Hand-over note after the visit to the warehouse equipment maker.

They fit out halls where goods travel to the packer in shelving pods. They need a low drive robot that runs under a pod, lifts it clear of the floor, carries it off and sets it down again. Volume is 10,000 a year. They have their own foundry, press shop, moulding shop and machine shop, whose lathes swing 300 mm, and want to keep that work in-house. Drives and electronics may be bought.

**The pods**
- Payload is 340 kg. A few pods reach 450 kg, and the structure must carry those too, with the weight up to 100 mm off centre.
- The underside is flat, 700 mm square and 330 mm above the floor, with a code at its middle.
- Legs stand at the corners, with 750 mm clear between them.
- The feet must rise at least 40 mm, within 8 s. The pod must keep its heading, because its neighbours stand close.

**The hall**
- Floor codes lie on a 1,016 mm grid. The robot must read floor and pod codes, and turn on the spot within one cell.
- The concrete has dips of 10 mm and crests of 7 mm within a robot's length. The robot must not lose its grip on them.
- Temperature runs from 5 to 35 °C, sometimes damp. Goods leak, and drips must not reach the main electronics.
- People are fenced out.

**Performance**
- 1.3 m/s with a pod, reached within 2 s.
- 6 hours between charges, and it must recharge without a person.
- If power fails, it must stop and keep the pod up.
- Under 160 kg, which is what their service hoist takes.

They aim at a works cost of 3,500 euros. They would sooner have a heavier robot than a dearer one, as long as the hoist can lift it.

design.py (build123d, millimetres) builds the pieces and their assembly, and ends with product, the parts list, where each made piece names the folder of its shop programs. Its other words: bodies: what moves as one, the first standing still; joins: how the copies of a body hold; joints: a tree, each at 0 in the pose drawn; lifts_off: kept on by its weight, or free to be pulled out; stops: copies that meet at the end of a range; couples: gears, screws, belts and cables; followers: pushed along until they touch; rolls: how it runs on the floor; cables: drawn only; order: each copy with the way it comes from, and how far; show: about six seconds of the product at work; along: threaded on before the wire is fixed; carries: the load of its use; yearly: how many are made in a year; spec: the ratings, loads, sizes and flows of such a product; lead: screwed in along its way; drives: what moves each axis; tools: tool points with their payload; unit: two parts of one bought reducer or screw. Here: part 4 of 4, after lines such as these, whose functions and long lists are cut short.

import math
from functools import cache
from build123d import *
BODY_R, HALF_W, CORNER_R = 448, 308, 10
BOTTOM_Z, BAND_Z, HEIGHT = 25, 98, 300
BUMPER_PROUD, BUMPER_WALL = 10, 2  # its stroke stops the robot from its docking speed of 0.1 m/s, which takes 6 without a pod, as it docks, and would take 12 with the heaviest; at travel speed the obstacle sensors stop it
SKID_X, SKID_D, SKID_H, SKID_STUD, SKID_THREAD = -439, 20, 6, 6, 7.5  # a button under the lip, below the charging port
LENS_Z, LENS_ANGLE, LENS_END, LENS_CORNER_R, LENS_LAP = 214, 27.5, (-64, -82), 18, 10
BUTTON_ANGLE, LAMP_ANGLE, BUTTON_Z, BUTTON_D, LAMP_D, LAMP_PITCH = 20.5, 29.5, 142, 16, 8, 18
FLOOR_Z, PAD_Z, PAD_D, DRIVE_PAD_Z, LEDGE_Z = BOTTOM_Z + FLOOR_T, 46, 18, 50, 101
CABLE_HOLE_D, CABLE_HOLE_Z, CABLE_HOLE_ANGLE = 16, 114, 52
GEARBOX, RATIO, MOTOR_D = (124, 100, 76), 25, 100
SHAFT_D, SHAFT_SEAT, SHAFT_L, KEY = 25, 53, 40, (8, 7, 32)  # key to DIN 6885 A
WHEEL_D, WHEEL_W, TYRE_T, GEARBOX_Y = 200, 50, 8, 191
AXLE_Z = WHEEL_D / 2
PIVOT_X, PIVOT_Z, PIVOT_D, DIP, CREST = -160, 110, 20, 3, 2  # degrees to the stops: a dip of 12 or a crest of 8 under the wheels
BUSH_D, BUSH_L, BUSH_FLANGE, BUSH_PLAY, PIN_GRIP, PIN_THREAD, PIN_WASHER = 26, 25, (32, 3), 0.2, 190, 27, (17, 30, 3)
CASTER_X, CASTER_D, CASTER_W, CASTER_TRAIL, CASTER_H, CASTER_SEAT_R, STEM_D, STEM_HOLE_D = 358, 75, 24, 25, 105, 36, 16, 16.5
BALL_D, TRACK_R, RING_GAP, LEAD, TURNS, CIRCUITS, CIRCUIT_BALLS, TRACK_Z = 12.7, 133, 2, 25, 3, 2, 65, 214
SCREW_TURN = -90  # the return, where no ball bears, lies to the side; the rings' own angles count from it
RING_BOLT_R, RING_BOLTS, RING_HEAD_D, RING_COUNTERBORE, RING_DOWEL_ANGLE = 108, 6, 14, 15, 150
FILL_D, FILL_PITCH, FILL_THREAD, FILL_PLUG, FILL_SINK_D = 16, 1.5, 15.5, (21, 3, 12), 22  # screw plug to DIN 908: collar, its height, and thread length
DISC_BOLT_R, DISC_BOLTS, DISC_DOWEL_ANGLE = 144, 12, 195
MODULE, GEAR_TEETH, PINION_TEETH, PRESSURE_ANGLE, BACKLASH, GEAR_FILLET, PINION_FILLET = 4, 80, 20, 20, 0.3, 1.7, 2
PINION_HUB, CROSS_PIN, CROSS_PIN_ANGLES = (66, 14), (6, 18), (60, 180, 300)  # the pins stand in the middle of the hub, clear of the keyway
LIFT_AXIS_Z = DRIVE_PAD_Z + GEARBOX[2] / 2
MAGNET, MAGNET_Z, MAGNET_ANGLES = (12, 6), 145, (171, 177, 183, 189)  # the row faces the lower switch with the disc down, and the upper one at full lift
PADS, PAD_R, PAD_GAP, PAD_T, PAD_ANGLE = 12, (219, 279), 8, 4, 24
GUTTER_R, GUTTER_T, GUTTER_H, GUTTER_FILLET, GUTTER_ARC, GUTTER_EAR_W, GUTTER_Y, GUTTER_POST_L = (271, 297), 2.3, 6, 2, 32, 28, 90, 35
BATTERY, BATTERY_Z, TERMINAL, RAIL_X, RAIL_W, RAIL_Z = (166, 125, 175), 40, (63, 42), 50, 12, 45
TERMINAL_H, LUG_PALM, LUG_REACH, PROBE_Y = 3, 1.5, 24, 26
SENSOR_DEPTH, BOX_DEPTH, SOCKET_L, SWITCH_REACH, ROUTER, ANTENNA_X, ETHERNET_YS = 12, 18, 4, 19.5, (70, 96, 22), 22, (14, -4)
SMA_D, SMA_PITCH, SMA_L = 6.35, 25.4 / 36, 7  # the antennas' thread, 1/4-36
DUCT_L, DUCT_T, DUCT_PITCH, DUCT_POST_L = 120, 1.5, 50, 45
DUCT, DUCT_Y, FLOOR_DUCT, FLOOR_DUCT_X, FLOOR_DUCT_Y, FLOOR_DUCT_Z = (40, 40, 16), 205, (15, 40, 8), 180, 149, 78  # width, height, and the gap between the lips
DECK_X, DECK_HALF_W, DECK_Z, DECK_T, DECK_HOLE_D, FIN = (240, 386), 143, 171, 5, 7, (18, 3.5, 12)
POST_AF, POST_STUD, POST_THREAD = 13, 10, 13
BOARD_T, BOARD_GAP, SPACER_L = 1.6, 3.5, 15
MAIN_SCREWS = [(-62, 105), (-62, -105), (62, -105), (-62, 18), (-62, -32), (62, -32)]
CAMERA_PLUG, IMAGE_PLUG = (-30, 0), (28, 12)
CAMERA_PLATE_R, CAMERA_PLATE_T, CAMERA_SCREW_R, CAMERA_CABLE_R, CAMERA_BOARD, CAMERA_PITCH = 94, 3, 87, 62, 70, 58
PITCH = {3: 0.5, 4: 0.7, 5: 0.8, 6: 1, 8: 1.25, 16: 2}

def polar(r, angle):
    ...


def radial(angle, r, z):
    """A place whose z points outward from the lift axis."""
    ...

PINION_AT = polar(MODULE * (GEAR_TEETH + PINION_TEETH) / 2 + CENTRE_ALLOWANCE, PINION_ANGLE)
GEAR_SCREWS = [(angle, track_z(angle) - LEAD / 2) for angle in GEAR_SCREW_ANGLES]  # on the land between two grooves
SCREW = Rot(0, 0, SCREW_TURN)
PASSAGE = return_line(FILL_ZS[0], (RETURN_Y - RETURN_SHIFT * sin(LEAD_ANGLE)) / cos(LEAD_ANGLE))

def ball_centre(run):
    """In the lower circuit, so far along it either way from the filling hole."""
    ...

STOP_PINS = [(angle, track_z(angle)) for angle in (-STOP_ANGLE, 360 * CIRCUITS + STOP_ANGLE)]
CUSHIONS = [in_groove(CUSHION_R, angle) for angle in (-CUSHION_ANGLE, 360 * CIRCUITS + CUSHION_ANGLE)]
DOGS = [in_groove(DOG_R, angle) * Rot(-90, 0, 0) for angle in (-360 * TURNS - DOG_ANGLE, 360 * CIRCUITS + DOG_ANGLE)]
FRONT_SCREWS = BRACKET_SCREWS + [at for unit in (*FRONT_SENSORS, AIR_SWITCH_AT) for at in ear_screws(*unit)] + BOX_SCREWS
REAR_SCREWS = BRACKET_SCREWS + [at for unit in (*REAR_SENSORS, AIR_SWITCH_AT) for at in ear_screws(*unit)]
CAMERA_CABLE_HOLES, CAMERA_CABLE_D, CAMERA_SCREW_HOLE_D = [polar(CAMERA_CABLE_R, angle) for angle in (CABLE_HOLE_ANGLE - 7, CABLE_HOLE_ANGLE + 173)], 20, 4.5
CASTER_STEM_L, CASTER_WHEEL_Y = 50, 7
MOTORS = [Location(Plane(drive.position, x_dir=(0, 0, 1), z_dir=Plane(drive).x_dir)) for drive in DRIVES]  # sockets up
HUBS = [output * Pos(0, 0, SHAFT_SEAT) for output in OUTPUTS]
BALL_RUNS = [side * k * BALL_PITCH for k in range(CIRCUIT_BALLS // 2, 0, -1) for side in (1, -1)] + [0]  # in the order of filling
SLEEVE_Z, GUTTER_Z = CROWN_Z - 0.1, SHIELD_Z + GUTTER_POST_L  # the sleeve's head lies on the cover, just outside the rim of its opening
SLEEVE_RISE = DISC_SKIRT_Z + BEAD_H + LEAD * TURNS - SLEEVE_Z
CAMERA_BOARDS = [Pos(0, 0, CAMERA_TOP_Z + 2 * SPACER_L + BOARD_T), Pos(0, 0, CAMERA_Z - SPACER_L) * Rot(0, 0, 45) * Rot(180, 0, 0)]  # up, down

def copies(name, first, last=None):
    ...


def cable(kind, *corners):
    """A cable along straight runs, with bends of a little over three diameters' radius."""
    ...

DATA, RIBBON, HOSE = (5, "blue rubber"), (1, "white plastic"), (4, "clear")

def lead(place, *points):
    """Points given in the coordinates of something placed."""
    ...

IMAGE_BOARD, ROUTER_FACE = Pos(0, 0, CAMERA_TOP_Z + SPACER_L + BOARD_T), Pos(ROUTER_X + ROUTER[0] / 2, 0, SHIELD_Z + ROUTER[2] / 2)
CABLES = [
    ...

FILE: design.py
    cable(RIBBON, *lead(IMAGE_BOARD, (*CAMERA_PLUG, 1), (-41, 0, 1)), *lead(CAMERA_BOARDS[0], (-41, 0, BOARD_T + 1), (*CAMERA_PLUG, BOARD_T + 1))),
    cable(RIBBON, *lead(IMAGE_BOARD, (*CAMERA_PLUG[::-1], 1), (0, -42, 1), (*CAMERA_CABLE_HOLES[1], 1)), *lead(CAMERA_BOARDS[1], (-CAMERA_CABLE_R, 0, BOARD_T + 1), (*CAMERA_PLUG, BOARD_T + 1))),
]

# Pieces, bodies and order

X, Y, Z = [1, 0, 0], [0, 1, 0], [0, 0, 1]
UP, DOWN, AHEAD, ASTERN, LEFT, RIGHT = Z, [0, 0, -1], X, [-1, 0, 0], Y, [0, -1, 0]
GEARMOTOR = "gearmotor: brushless motor 48 V 600 W, 3.05 N m peak, with encoder and spring brake with hand release, 0.5 N m on the wheels and 2 N m on the lift, on a right-angle bevel gearbox 25:1 rated 46 N m"
CASTER = "twin-wheel swivel castor 75 mm, polyurethane, M16 stem, 400 kg"
CAST, WROUGHT, SHEET = "aluminium A356", "aluminium 6061-T6", "galvanised steel DX51D"
ORANGE, DARK, BLUE = "#f2601c plastic", "#15161c plastic", "#1c30ff plastic"


def made(folder, material, finish):
    return {"folder": folder, "material": material, "finish": finish}


def bought(name, material, finish, grams, *threads):
    piece = {"bought": name, "material": material, "finish": finish, "grams": grams}
    return piece | {"threads": list(threads)} if threads else piece


def thread(male, d, start, end, pitch=None, at=(0, 0)):
    return {"male": male, "d": d, "pitch": pitch or PITCH[d], "from": [*at, start], "to": [*at, end]}


def cross_thread(male, d, x, start, end, z, pitch=None):
    """Along y."""
    return {"male": male, "d": d, "pitch": pitch or PITCH[d], "from": [x, start, z], "to": [x, end, z]}


def standard(name, *pieces):
    return {piece: {"bought": name} for piece in pieces}


def step(way, travel, *names):
    return {"put": [copy for name in names for copy in ([name] if isinstance(name, str) else name)], "from": list(way), "travel": travel}


def first(*names):
    return {"put": list(names)}


def outward(angle):
    return [*polar(1, angle), 0]


def gearmotor(k):
    return [f"{name}-{k}" for name in ("Gearbox case", "Output shaft", "Shaft seal", "Motor stator", "Motor rotor", "Motor brake", "Motor encoder")] + copies("Output bearing", 2 * k - 1, 2 * k)


def on_shaft(k):
    return [f"{name}-{k}" for name in ("Output shaft", "Key", "Shaft end washer", "Shaft end screw, thread lock")]


def wheel_steps(k, side):
    return [step(UP, 20, f"Key-{k}"), {"group": f"wheel {k}", "steps": [first(f"Wheel hub-{k}"), {"put": [f"Tyre-{k}"], "in_place": "poured"}]}, step(side, 90, f"@wheel {k}"),
            step(side, 40, f"Shaft end washer-{k}"), step(side, 50, f"Shaft end screw, thread lock-{k}")]


def caster_steps(k):
    return [step(DOWN, 130, f"Caster stem-{k}", f"Caster fork-{k}", copies("Caster wheel", 2 * k - 1, 2 * k)), step(UP, 40, f"Caster lock nut-{k}")]


def panel_steps(k, panel, turn, button, units, screws, more):
    back = outward(turn + 180)
    steps = [first(panel)]
    for side, lens, n in ((1, f"Left light lens-{k}", 2 * k - 1), (-1, f"Right light lens-{k}", 2 * k)):
        inward = outward(turn + 180 + side * LENS_ANGLE)
        steps += [step(inward, 20, lens), step(inward, 20, f"Light board-{n}"), step(inward, 20, copies("Light screw", 2 * n - 1, 2 * n))]
    steps += [step(outward(turn + BUTTON_ANGLE), 35, button), step(outward(turn + 180 + BUTTON_ANGLE), 35, f"Button nut-{k}"), step(outward(turn + 180 + LAMP_ANGLE), 20, f"Status lamps-{k}"),
              step(back, 30, units, f"Bumper pressure switch-{k}", copies("Panel bracket", 4 * k - 3, 4 * k)), step(back, 30, screws), *more]
    return [{"group": f"end {k}", "steps": steps}, step(outward(turn), 120, f"@end {k}")]


def ball_step(k, run):
    """One ball of each circuit goes in through the filling hole, and is pushed along the passage and the track by those that follow."""
    end = math.copysign(min(abs(run), PASSAGE.length / 2), run)
    chords = math.ceil(abs(end) / 7)
    runs = [run] * (run != end) + [end * n / chords for n in range(chords, 0, -1)] + [0]
    places = [*map(ball_centre, runs), ball_centre(0) - Vector(45, 0, 0)]
    moves = [[round(v, 3) for v in (b - a).rotate(Axis.Z, SCREW_TURN)] for a, b in zip(places, places[1:])]
    screwed = {"path": [[0, 0, moves[0][2]], *moves[1:]], "lead": LEAD, "at": [0, 0, TRACK_Z]} if run != end else {}
    return {"put": copies("Ball", CIRCUITS * k + 1, CIRCUITS * (k + 1)), "path": moves, **screwed}


def dog_steps(k):
    way = Plane(SCREW * DOGS[k - 1]).x_dir
    return [step(-way, 20, f"Stop dog-{k}"), step(way, 30, copies("Dog screw, thread lock", 2 * k - 1, 2 * k))]


DRIVE = {"rated": 46, "peak": 69, "speed": 744, "brake": True}  # 124 rpm gives 1.3 m/s

product = {
    "name": "Warehouse shelf-lifting drive robot",
    "yearly": 10000,
    "pieces": {
        "Chassis": made("chassis", CAST, "#b9b9b4 paint"),
        "Cover": made("cover", "ABS", ORANGE),
        "Cover post": made("cover_post", "free-cutting steel 11SMnPb30", "zinc steel"),
        "Wheel hub": made("wheel_hub", "cast iron", "dark grey paint"),
        "Tyre": made("tyre", "TPU", "black rubber"),
        "Rocker": made("rocker", CAST, "aluminium"),
        "Inner ring": made("inner_ring", WROUGHT, "#6b6a60 anodised aluminium"),
        "Outer ring": made("outer_ring", WROUGHT, "#45453f anodised aluminium"),
        "Ball return": made("ball_return", "acetal (POM)", "black plastic"),
        "Ring gear": made("ring_gear", CAST, "aluminium"),
        "Stop dog": made("stop_dog", "steel C45", "zinc steel"),
        "Pinion": made("pinion", "PA6", "#e8e2cc plastic"),
        "Pinion core": made("pinion_core", "steel C45", "blackened steel"),
        "Switch bracket": made("switch_bracket", SHEET, "zinc steel"),
        "Disc": made("disc", CAST, "#37373b paint"),
        "Rim pad": made("rim_pad", "rubber NBR", "#242427 rubber"),
        "Sleeve": made("sleeve", "ABS", "#18181a plastic"),
        "Gutter": made("gutter", "ABS", "black plastic"),
        "Inner plate": made("inner_plate", "ABS", "#2e2e32 plastic"),
        "Camera window": made("camera_window", "PC", "#0b0b0d plastic"),
        "Camera plate": made("camera_plate", SHEET, "zinc steel"),
        "Battery strap": made("battery_strap", SHEET, "zinc steel"),
        "Strap pad": made("strap_pad", "foam", "black rubber"),
        "Heat sink deck": made("heat_sink_deck", "aluminium A380", "aluminium"),
        "Board shield": made("board_shield", SHEET, "zinc steel"),
        "Front window panel": made("front_window_panel", "PC", DARK),
        "Rear window panel": made("rear_window_panel", "PC", DARK),
        "Left light lens": made("left_light_lens", "PC", BLUE),
        "Right light lens": made("right_light_lens", "PC", BLUE),
        "Panel bracket": made("panel_bracket", SHEET, "zinc steel"),
        "Port housing": made("port_housing", "PC V0", "#08080a plastic"),
        "Charge contact": made("charge_contact", "brass C360", "silver"),
        "Main board": made("main_board", "FR4", "green plastic"),
        "Processor board": made("processor_board", "FR4", "green plastic"),
        "Image board": made("image_board", "FR4", "green plastic"),
        "Camera board": made("camera_board", "FR4", "green plastic"),
        "Light board": made("light_board", "FR4", "white plastic"),

        # A bought unit is named by the material of its case or its main part
        "Gearbox case": bought(GEARMOTOR, "aluminium", "aluminium", 1900,
                               *[cross_thread(False, 6, x * DUCT_PITCH / 2, y * GEARBOX[1] / 2, y * (GEARBOX[1] / 2 - POST_STUD - 2), DUCT_Y - GEARBOX_Y) for x in (1, -1) for y in (1, -1)]),
        "Output shaft": bought(GEARMOTOR, "steel", "steel", 1000, thread(False, 8, SHAFT_SEAT + SHAFT_L, SHAFT_SEAT + SHAFT_L - 20)),
        "Output bearing": bought(GEARMOTOR, "steel", "steel", 130),
        "Shaft seal": bought(GEARMOTOR, "rubber NBR", "black rubber", 8),
        "Motor stator": bought(GEARMOTOR, "steel", "black paint", 2700),
        "Motor rotor": bought(GEARMOTOR, "steel", "steel", 1600),
        "Motor brake": bought(GEARMOTOR, "steel", "zinc steel", 950),
        "Motor encoder": bought(GEARMOTOR, "PA6", "black plastic", 90),
        "Caster stem": bought(CASTER, "steel", "zinc steel", 280, thread(True, STEM_D, 8, CASTER_STEM_L)),
        "Caster fork": bought(CASTER, "steel", "zinc steel", 560),
        "Caster wheel": bought(CASTER, "PA6", "black rubber", 195),  # nylon core and polyurethane tread as one piece
        "Key": bought("parallel key DIN 6885 A 8x7x32", "steel C45", "steel", 13),
        "Shaft end washer": bought("shaft end washer 8.4 x 34 x 4", "steel", "zinc steel", 27),
        "Pivot screw": bought("shoulder screw 20 x 190 with M16 x 27, 12.9", "alloy steel 42CrMo4", "blackened steel", 580, thread(True, 16, -PIN_GRIP, -PIN_GRIP - PIN_THREAD)),
        "Cross pin": bought("spring pin ISO 8752 6 x 18", "spring steel", "blackened steel", 2.5),
        "Stop pin": bought("hardened dowel pin ISO 8734 10 m6 x 32", "bearing steel 100Cr6", "steel", 20),
        "Stop cushion": bought("polyurethane round cord 10, 90 Shore A, 30 long", "TPU", "#3f8f4f rubber", 3),
        "Filling plug, thread lock": bought("screw plug DIN 908 M16x1.5", "steel", "zinc steel", 24, thread(True, FILL_D, 0, -FILL_PLUG[2], FILL_PITCH)),
        "Pivot bush": bought("flanged bush 20 x 26 x 25, oiled bronze", "sintered bronze", "bronze", 42),
        "Ball": bought("ground acetal ball 12.7", "acetal (POM)", "white plastic", 1.5),
        "Cover washer": bought("wide washer 6.4 x 17 x 1.6, stainless", "stainless steel 304", "chrome", 2.5),
        "Bumper tube": bought("pneumatic bumper tube, D section 10 x 16, ends plugged", "rubber EPDM", "black rubber", 68),
        "Skid, thread lock": bought("screw-in glide 20 x 6, steel stud M5 x 6", "PA6", "#b9b9b4 plastic", 4, thread(True, 5, 0, SKID_STUD)),
        "Grommet": bought("rubber cable grommet for a 20 mm hole", "rubber EPDM", "black rubber", 1),
        "Cable bush": bought("split rubber cable bush for a 16 mm hole", "rubber EPDM", "black rubber", 3),
        "Cable duct": bought("wiring duct 40 x 40 with retaining lips, 120 long", "PVC", "grey plastic", 36),
        "Floor duct": bought("wiring duct 15 x 40 with retaining lips, 120 long", "PVC", "grey plastic", 25),
        "Cable clip": bought("self-adhesive cable clip 14 x 10", "PA6", "black plastic", 1),
        "Terminal cap": bought("push-on battery terminal cap, M5", "rubber EPDM", "black rubber", 2),
        "Duct post": bought("hexagon spacer M6 x 45, male and female", "steel", "zinc steel", 30, thread(True, 6, 0, -POST_STUD), thread(False, 6, DUCT_POST_L, DUCT_POST_L - POST_STUD - 2)),
        "Gutter post": bought("hexagon spacer M4 x 35, male and female", "brass", "brass", 12, thread(True, 4, 0, -8), thread(False, 4, GUTTER_POST_L, GUTTER_POST_L - 10)),
        "Battery": bought("sealed lead-acid battery 12 V 28 Ah, four in series", "ABS", "#2b2b2e plastic", 10000, *[thread(False, 5, BATTERY[2] + TERMINAL_H, BATTERY[2] + TERMINAL_H - 12, at=(x, TERMINAL[1])) for x in (TERMINAL[0], -TERMINAL[0])]),
        "Battery lug": bought("crimp cable lug 6 mm2, M5, insulated barrel", "copper", "copper", 4),
        "Contact lug": bought("crimp cable lug 6 mm2, M6", "copper", "copper", 4),
        "Battery temperature sensor": bought("NTC thermistor 10k, stick-on", "ABS", "blue plastic", 3),
        "Contactor": bought("DC contactor 80 V 100 A, coil 48 V with diode", "PA6", "black plastic", 430),
        "Main fuse": bought("blade fuses 80 V 50 A and 3 A in a covered battery-terminal holder", "PA6", "#8a1f1a plastic", 90),
        "Main switch": bought("power switch 16 mm, latching push button, 60 V 3 A", "PC", "black plastic", 15, thread(True, BUTTON_D, -13, 0, 1)),
        "Lift limit switch": bought("magnetic proximity switch M12, 12 V, NPN, 10 mT", "brass", "chrome", 25, thread(True, 12, -24, SWITCH_REACH, 1)),
        "Camera": bought("board camera module 3.3 V, global shutter, M12 lens", "ABS", "black plastic", 12),
        "Router": bought("wireless router 12 V 4 W with two Ethernet ports", "ABS", "#d8d8d8 plastic", 160,
                         *[cross_thread(True, SMA_D, ANTENNA_X, side * ROUTER[1] / 2, side * (ROUTER[1] / 2 + SMA_L), ROUTER[2] / 2, SMA_PITCH) for side in (1, -1)]),
        "Antenna": bought("whip antenna 2.4 and 5 GHz, SMA", "ABS", "black plastic", 10, thread(False, SMA_D, 0, SMA_L, SMA_PITCH)),
        "Obstacle sensor": bought("infrared obstacle sensor 12 V, reach 3 m, serial bus", "ABS", "black plastic", 20),
        "Bumper pressure switch": bought("air-wave pressure switch 12 V, serial bus", "ABS", "grey plastic", 25),
        "Interface box": bought("sensor interface box 12 V, serial bus", "ABS", "grey plastic", 60),
        "Stop button": bought("red stop button 16 mm, latching, two contacts 60 V 3 A", "PC", "#b01818 plastic", 15, thread(True, BUTTON_D, -13, 0, 1)),
        "Status lamps": bought("bar of three white indicator lamps 12 V", "PC", "white plastic", 8),
        "Thermal pad": bought("thermal gap pad 4 mm, 6 W/mK, insulating", "silicone", "#7f9fc0 rubber", 65),
        "Deck post": bought("hexagon spacer M6 x 125, male and female", "steel", "zinc steel", 142, thread(True, 6, 0, -POST_STUD), thread(False, 6, DECK_Z - PAD_Z, DECK_Z - PAD_Z - POST_STUD - 2)),
        **{name: bought("hexagon spacer M3 x 15, male and female", "brass", "brass", 3, thread(True, 3, 0, -6), thread(False, 3, SPACER_L, SPACER_L - 8)) for name in ("Camera spacer", "Processor spacer")},
        **standard("ISO4762 M8x110", "Wheel drive screw"),
        **standard("ISO4762 M8x80", "Lift drive screw", "Ring screw"),
        **standard("ISO4762 M8x20", "Shaft end screw, thread lock"),
        **standard("ISO4762 M6x16", "Deck screw"),
        **standard("ISO4762 M6x12", "Strap screw, thread lock", "Switchgear screw, thread lock", "Switch bracket screw, thread lock", "Bracket screw, thread lock"),
        **standard("ISO4762 M5x25", "Disc screw, thread lock"),
        **standard("ISO4762 M5x10", "Terminal screw"),
        **standard("ISO4762 M4x12", "Return screw, thread lock"),
        **standard("ISO4762 M4x10", "Camera plate screw", "Floor duct screw, nylon patch lock", "Gutter screw, nylon patch lock"),
        **standard("ISO4762 M4x8", "Router screw"),
        **standard("ISO4762 M3x6", "Camera board screw", "Main board screw", "Processor screw"),
        "Plate screw, nylon patch lock": {"bought": "ISO4762 M4x10", "finish": "blackened steel"},
        "Cover screw, nylon patch lock": {"bought": "ISO7380 M6x16", "finish": "chrome"},
        **standard("ISO7380 M6x10", "Duct screw, nylon patch lock"),
        **standard("ISO10642 M5x16", "Gear screw, thread lock", "Dog screw, thread lock"),
        **standard("MAGNET 12x6", "Switch magnet"),
        **standard("TAPPING 3.5x9.5", "Light screw", "Front panel screw", "Rear panel screw", "Port screw"),
        **standard("ISO2338 6x16", "Dowel", "Disc dowel"),
        **standard("ISO7040 M16", "Caster lock nut", "Pivot lock nut"),
        **standard("ISO7089 M16", "Pivot washer"),
        **standard("ISO4035 M16x1", "Button nut"),
        **standard("ISO4035 M12x1", "Switch nut"),
        **standard("ISO4032 M6", "Contact nut"),
        **standard("CLINCH M4", "Clinch nut"),
    },
    "bodies": {
        "chassis": ["Chassis-1"],
        "left wheel": [*on_shaft(1), "Wheel hub-1", "Tyre-1"],
        "right wheel": [*on_shaft(2), "Wheel hub-2", "Tyre-2"],
        "pinion": [*on_shaft(3), "Pinion core-1", "Pinion-1", *copies("Cross pin", 3)],
        **{f"{name} rotor": [f"Motor rotor-{k}"] for k, name in enumerate(("left", "right", "lift"), 1)},
        "disc": ["Outer ring-1", "Ring gear-1", "Disc-1", "Disc dowel-1", "Camera window-1", "Inner plate-1", *copies("Gear screw, thread lock", 3),
                 *copies("Stop dog", 2), *copies("Dog screw, thread lock", 4), *copies("Switch magnet", len(MAGNET_ANGLES)),
                 *copies("Disc screw, thread lock", DISC_BOLTS), *copies("Rim pad", PADS), *copies("Plate screw, nylon patch lock", 3)],
        "sleeve": ["Sleeve-1"],
        "rocker": ["Rocker-1", *copies("Pivot bush", 2), "Caster stem-2", "Caster lock nut-2", *copies("Dowel", 4), *copies("Wheel drive screw", 8),
                   *[name for k in (1, 2) for name in gearmotor(k) if not name.startswith(("Output shaft", "Motor rotor"))],
                   *copies("Duct post", 4), *copies("Cable duct", 2), *copies("Duct screw, nylon patch lock", 4)],
        **{f"{end} fork": [f"Caster fork-{k}"] for k, end in enumerate(("front", "rear"), 1)},
        **{f"{end} caster wheels": copies("Caster wheel", 2 * k - 1, 2 * k) for k, end in enumerate(("front", "rear"), 1)},
    },
    "joins": [
        *[[name, "Rocker-1", "press"] for name in copies("Dowel", 4) + copies("Pivot bush", 2)],
        *[[name, "Chassis-1", "press"] for name in copies("Dowel", 5, 7)],
        *[[name, "Inner ring-1", "press"] for name in copies("Stop pin", 2)],
        *[[name, "Inner ring-1", "glue"] for name in copies("Stop cushion", 2)],
        *[[name, "Outer ring-1", "glue"] for name in copies("Switch magnet", len(MAGNET_ANGLES))],
        ["Disc dowel-1", "Outer ring-1", "press"],
        ["Pinion-1", "Pinion core-1", "press"],
        *[[name, other, "press"] for name in copies("Cross pin", 3) for other in ("Pinion-1", "Pinion core-1")],
        *[[f"Terminal cap-{k}", f"Terminal screw-{k}", "press"] for k in range(1, 9)],
        *[[f"Cable clip-{k}", name, "glue"] for k, name in enumerate(("Board shield-1", "Board shield-1", "Battery strap-3", "Battery strap-2", "Switch bracket-1"), 1)],
        *[[f"Tyre-{k}", f"Wheel hub-{k}", "overmould"] for k in (1, 2)],
        *[[name, "Disc-1", "glue"] for name in copies("Rim pad", PADS)],
        ["Camera window-1", "Disc-1", "glue"],
        *[[name, "Chassis-1", "glue"] for name in copies("Bumper tube", 2)],
        *[[f"Strap pad-{k}", f"Battery strap-{k}", "glue"] for k in range(1, 5)],
        *[[f"Battery temperature sensor-{k}", f"Battery-{k + 1}", "glue"] for k in (1, 2)],
        *[[f"Camera-{k}", f"Camera board-{k}", "solder"] for k in (1, 2)],
        *[[f"{side} light lens-{k}", f"{end} window panel-1", "glue"] for k, end in enumerate(("Front", "Rear"), 1) for side in ("Left", "Right")],
        *[[f"Status lamps-{k}", f"{end} window panel-1", "glue"] for k, end in enumerate(("Front", "Rear"), 1)],
        *[[name, "Board shield-1", "press"] for name in copies("Clinch nut", 4)],  # clinched: the sheet flows into the nut's groove
        ["Thermal pad-1", "Main board-1", "glue"],  # self-adhesive, and squeezed from 4 to 3.5
    ],
    "joints": [
        # The robot travels forward, speeds a pod up at 1 m/s2 at most, and backs only onto its charger
        {"name": "rocker", "type": "hinge", "on": "chassis", "moves": "rocker", "at": [PIVOT_X, 0, PIVOT_Z], "axis": Y, "range": [-CREST, DIP]},
        {"name": "left wheel", "type": "hinge", "on": "rocker", "moves": "left wheel", "at": [0, GEARBOX_Y, AXLE_Z], "axis": Y},
        {"name": "right wheel", "type": "hinge", "on": "rocker", "moves": "right wheel", "at": [0, -GEARBOX_Y, AXLE_Z], "axis": Y},
        # A limit switch comes on about 12 degrees before each end and stays on past it; the controller counts out the rest.
        # From full speed the brake alone takes 5 degrees to close and 11 to stop the screw, of the 22 between switch and cushion.
        {"name": "lift", "type": "screw", "on": "chassis", "moves": "disc", "at": [0, 0, TRACK_Z], "axis": Z, "pitch": LEAD, "range": [0, 360 * TURNS]},
        {"name": "sleeve", "type": "slide", "on": "chassis", "moves": "sleeve", "at": [0, 0, SLEEVE_Z], "axis": Z, "range": [0, round(SLEEVE_RISE + 0.5)], "lifts_off": True},
        {"name": "pinion", "type": "hinge", "on": "chassis", "moves": "pinion", "at": [*PINION_AT, LIFT_AXIS_Z], "axis": Z},
        *[{"name": f"{name} rotor", "type": "hinge", "on": body, "moves": f"{name} rotor", "at": list(motor.position), "axis": list(Plane(motor).z_dir)}
          for name, body, motor in zip(("left", "right", "lift"), ("rocker", "rocker", "chassis"), MOTORS)],
        *[joint for end, body, x in (("front", "chassis", CASTER_X), ("rear", "rocker", -CASTER_X)) for joint in (
            {"name": f"{end} swivel", "type": "hinge", "on": body, "moves": f"{end} fork", "at": [x, 0, CASTER_H], "axis": Z},
            {"name": f"{end} caster", "type": "hinge", "on": f"{end} fork", "moves": f"{end} caster wheels", "at": [x - CASTER_TRAIL, 0, CASTER_D / 2], "axis": Y})],
    ],
    "stops": [*[{"joint": "rocker", "at": swing, "between": ["Rocker-1", "Chassis-1"]} for swing in (-CREST, DIP)], {"joint": "sleeve", "at": 0, "between": ["Sleeve-1", "Cover-1"]}],
    "followers": [{"joint": "sleeve", "between": ["Sleeve-1", "Disc-1"], "toward": -1}],
    "couples": [
        {"follows": "pinion", "drive": "lift", "ratio": -GEAR_TEETH / PINION_TEETH, "between": ["Pinion-1", "Ring gear-1"]},
        *[{"follows": f"{name} rotor", "drive": joint, "ratio": sign * RATIO, "between": [f"Motor rotor-{k}", f"Output shaft-{k}"], "unit": True}
          for k, (name, joint, sign) in enumerate((("left", "left wheel", -1), ("right", "right wheel", 1), ("lift", "pinion", -1)), 1)],
    ],
    "rolls": {"along": X, "wheels": [["left wheel", "Tyre-1"], ["right wheel", "Tyre-2"], ["front caster", "Caster wheel-1", "Caster wheel-2"], ["rear caster", "Caster wheel-3", "Caster wheel-4"]]},
    "drives": [
        {"joint": "left wheel", "by": ["Motor stator-1", "Motor rotor-1"], **DRIVE},
        {"joint": "right wheel", "by": ["Motor stator-2", "Motor rotor-2"], **DRIVE},
        {"joint": "lift", "by": ["Motor stator-3", "Motor rotor-3"], "rated": 175, "peak": 260, "speed": 180, "brake": True},
    ],
    "tools": [{"on": "Disc-1", "at": [0, 0, HEIGHT], "payload_kg": 340}],
    "carries": [{"on": copies("Rim pad", PADS), "newtons": 4400}],  # the heaviest pod, 450 kg
    # Battery: 48 V, 28 Ah, fused at 50 A and 3 A on its plus terminal; with the fuses pulled, the harness is dead.
    # The charge contactor joins it to the port, 20 A, only when the port shows a charger's voltage the right way round; a port that stays live off the dock stops the robot.
    # Drive rail: 48 V, 50 A, through the drive contactor to three bridges on the main board; a motor takes 22 A at its peak, and the controller holds the sum to 50 A.
    # Each bridge's current is read both ways; at 39 A a latch shuts all bridges off and closes the brakes.
    # Logic rail: 48 V, 2 A, through the main switch to the main board, which makes 12 V 3 A (router, lights, sensors, processor, cameras), and from that 5 V 0.5 A (encoders) and 3.3 V 0.5 A.
    # It cuts itself off when the pack falls under 42 V. The port feeds it too, through a fuse and diodes, so a charger or a service pack wakes a robot whose pack is flat.
    # Stop rail: 48 V, 0.9 A, from the logic rail through the stop button. It feeds the coils of both contactors and the three spring brakes, each switched by a transistor of the main board,
    # and charges the bridges' capacitors through two resistors before the contactor closes. At a stop, or over 62 V on the drive rail, the bridges shut off and the spring brakes take the energy.
    # Inputs of the main board: three encoders (RS-485), two lift switches, two battery thermistors, the voltages of port, drive rail and pack (behind the main switch: with that off,
    # no contactor closes), the stop button's second contact, and the bus of obstacle sensors and bumper switches. Each kind of lead has a latching plug that fits no other kind's socket.
    # The processor board has SPI to the main board, Ethernet to the router and RS-485 to the image board, which has a ribbon to each camera.
    "cables": CABLES,
    "order": [
        first("Chassis-1"),
        step(DOWN, 20, "Skid, thread lock-1"), step(UP, 30, copies("Dowel", 5, 7)), step(outward(CABLE_HOLE_ANGLE), 20, "Cable bush-1"),
        {"group": "rocker", "steps": [first("Rocker-1"), step(RIGHT, 30, "Pivot bush-1"), step(LEFT, 30, "Pivot bush-2"), step(UP, 30, copies("Dowel", 4))]},
        step(UP, 200, "@rocker"), step(RIGHT, 230, "Pivot screw-1"), step(LEFT, 35, "Pivot washer-1"), step(LEFT, 35, "Pivot lock nut-1"), *caster_steps(1), *caster_steps(2),
        *[step(UP, 200, gearmotor(k)) for k in (1, 2, 3)],
        step(UP, 130, copies("Wheel drive screw", 8), copies("Lift drive screw", 4)),
        *wheel_steps(1, LEFT), *wheel_steps(2, RIGHT),
        step(UP, 120, copies("Contactor", 2)), step(UP, 100, copies("Switchgear screw, thread lock", 4)),
        step(UP, 60, copies("Floor duct", 2)), step(UP, 60, copies("Floor duct screw, nylon patch lock", 4)),
        {"group": "nut", "steps": [
            first("Outer ring-1"), step(DOWN, 100, "Ring gear-1"), *[step(outward(angle + SCREW_TURN), 30, f"Gear screw, thread lock-{k}") for k, (angle, _) in enumerate(GEAR_SCREWS, 1)],
            *[step(outward(angle), 20, f"Switch magnet-{k}") for k, angle in enumerate(MAGNET_ANGLES, 1)], *dog_steps(2), step(UP, 20, "Disc dowel-1")]},
        {"group": "screw", "steps": [
            first("Inner ring-1"), step(outward(SCREW_TURN), 20, "Ball return-1"), step(outward(SCREW_TURN), 30, copies("Return screw, thread lock", 2)),
            *[step(outward(angle + SCREW_TURN), 40, f"Stop pin-{k}") for k, (angle, _) in enumerate(STOP_PINS, 1)],
            *[step(Plane(SCREW * place).x_dir, 20, f"Stop cushion-{k}") for k, place in enumerate(CUSHIONS, 1)],
            {**step(UP, 6 * LEAD, "@nut"), "lead": LEAD, "at": [0, 0, TRACK_Z]}, *dog_steps(1),
            *[ball_step(k, run) for k, run in enumerate(BALL_RUNS)], step(outward(SCREW_TURN + 180), 30, copies("Filling plug, thread lock", CIRCUITS))]},
        step(UP, 100, "@screw"), step(UP, 100, copies("Ring screw", RING_BOLTS)),
        {"group": "pinion", "steps": [
            first("Pinion core-1"), step(UP, 130, "Pinion-1"), *[step(Plane(HUBS[2] * radial(angle, 0, 0)).z_dir, 25, f"Cross pin-{k}") for k, angle in enumerate(CROSS_PIN_ANGLES, 1)]]},
        step(outward(90 + 180 / PINION_TEETH), 15, "Key-3"), step(UP, 140, "@pinion"), step(UP, 100, "Shaft end washer-3"), step(UP, 120, "Shaft end screw, thread lock-3"),
        {"group": "cameras", "steps": [
            first("Camera plate-1"), step(UP, 20, copies("Grommet", 2)), step(UP, 20, copies("Camera spacer", 4)), step(UP, 20, "Image board-1"), step(UP, 20, copies("Camera spacer", 5, 8)), step(UP, 20, "Camera board-1"),
            step(UP, 20, "Camera-1", copies("Camera board screw", 4)), step(DOWN, 20, copies("Camera spacer", 9, 12)), step(DOWN, 20, "Camera board-2"), step(DOWN, 20, "Camera-2", copies("Camera board screw", 5, 8))]},
        step(UP, 140, "@cameras"), step(UP, 100, copies("Camera plate screw", 4)),
        step(UP, 240, "Switch bracket-1"), step(UP, 230, copies("Switch bracket screw, thread lock", 2)),
        {"put": ["Switch nut-1", "Switch nut-3"], "path": [[0, 40, 0]]}, step(ASTERN, 60, copies("Lift limit switch", 2)), step(ASTERN, 40, "Switch nut-2", "Switch nut-4"),
        step(AHEAD, 30, "Bumper tube-1"), step(ASTERN, 30, "Bumper tube-2"),
        *panel_steps(1, "Front window panel-1", 0, "Stop button-1", [*copies("Obstacle sensor", 5), "Interface box-1"], copies("Front panel screw", len(FRONT_SCREWS)), []),
        *panel_steps(2, "Rear window panel-1", 180, "Main switch-1", copies("Obstacle sensor", 6, 9), copies("Rear panel screw", len(REAR_SCREWS)), [
            step(AHEAD, 30, "Port housing-1"), step(AHEAD, 50, copies("Port screw", 4)), step(ASTERN, 80, copies("Charge contact", 2)),
            step(AHEAD, 30, copies("Contact nut", 2)), step(AHEAD, 30, copies("Contact lug", 2)), step(AHEAD, 30, copies("Contact nut", 3, 4))]),
        step(UP, 160, copies("Bracket screw, thread lock", 8)),
        step(UP, 240, copies("Battery", 4)), step(UP, 30, copies("Strap pad", 4), copies("Battery temperature sensor", 2)), step(UP, 240, copies("Battery strap", 4)), step(UP, 230, copies("Strap screw, thread lock", 8)),
        step(UP, 240, copies("Deck post", 4), copies("Cover post", 4), copies("Duct post", 4)), step(UP, 60, copies("Cable duct", 2)), step(UP, 60, copies("Duct screw, nylon patch lock", 4)),
        {"group": "electronics", "steps": [
            first("Heat sink deck-1"), step(UP, 20, "Thermal pad-1"), step(UP, 20, "Main board-1"), step(UP, 20, copies("Main board screw", len(MAIN_SCREWS)), copies("Processor spacer", 4)),
            step(UP, 20, "Processor board-1"), step(UP, 20, copies("Processor screw", 4))]},
        {"group": "shield", "steps": [first("Board shield-1"), step(DOWN, 20, copies("Clinch nut", 4))]},
        # The harness is plugged in while the deck is fast and the shield is still off
        step(UP, 120, "@electronics"), step(UP, 100, copies("Deck screw", 2)), step(UP, 100, "@shield"), step(UP, 100, copies("Deck screw", 3, 4)),
        {"group": "radio", "steps": [first("Router-1"), step(RIGHT, 20, "Antenna-1"), step(LEFT, 20, "Antenna-2")]}, step(UP, 60, "@radio"), step(UP, 50, copies("Router screw", 2)),
        step(ASTERN, 30, "Cable clip-5"),
        step(UP, 30, copies("Cable clip", 4), copies("Battery lug", 7), "Main fuse-1"), step(UP, 30, "Battery lug-8"), step(UP, 30, copies("Terminal screw", 8)), step(UP, 30, copies("Terminal cap", 8)),
        step(UP, 30, copies("Gutter post", 2)), step(UP, 30, "Gutter-1"), step(UP, 30, copies("Gutter screw, nylon patch lock", 2)),
        step(UP, 40, "Disc-1"), step(UP, 40, copies("Disc screw, thread lock", DISC_BOLTS), copies("Rim pad", PADS), "Camera window-1"), step(UP, 30, "Inner plate-1"), step(UP, 30, copies("Plate screw, nylon patch lock", 3)),
        step(UP, 290, "Cover-1"), step(UP, 20, copies("Cover washer", 4)), step(UP, 30, copies("Cover screw, nylon patch lock", 4)), step(UP, 50, "Sleeve-1"),
    ],
    "show": [
        {"move": {"roll": 500}, "seconds": 1.2},
        {"move": {"lift": 360 * TURNS}, "seconds": 2},
        {"move": {"roll": 1000}, "seconds": 1.4},
        {"move": {"lift": 0}, "seconds": 2},
    ],
    "spec": {"size": [2 * (BODY_R + BUMPER_PROUD), 2 * HALF_W, HEIGHT], "grams": 145000, "volts": 48, "watts": 150, "run_hours": 6},
}
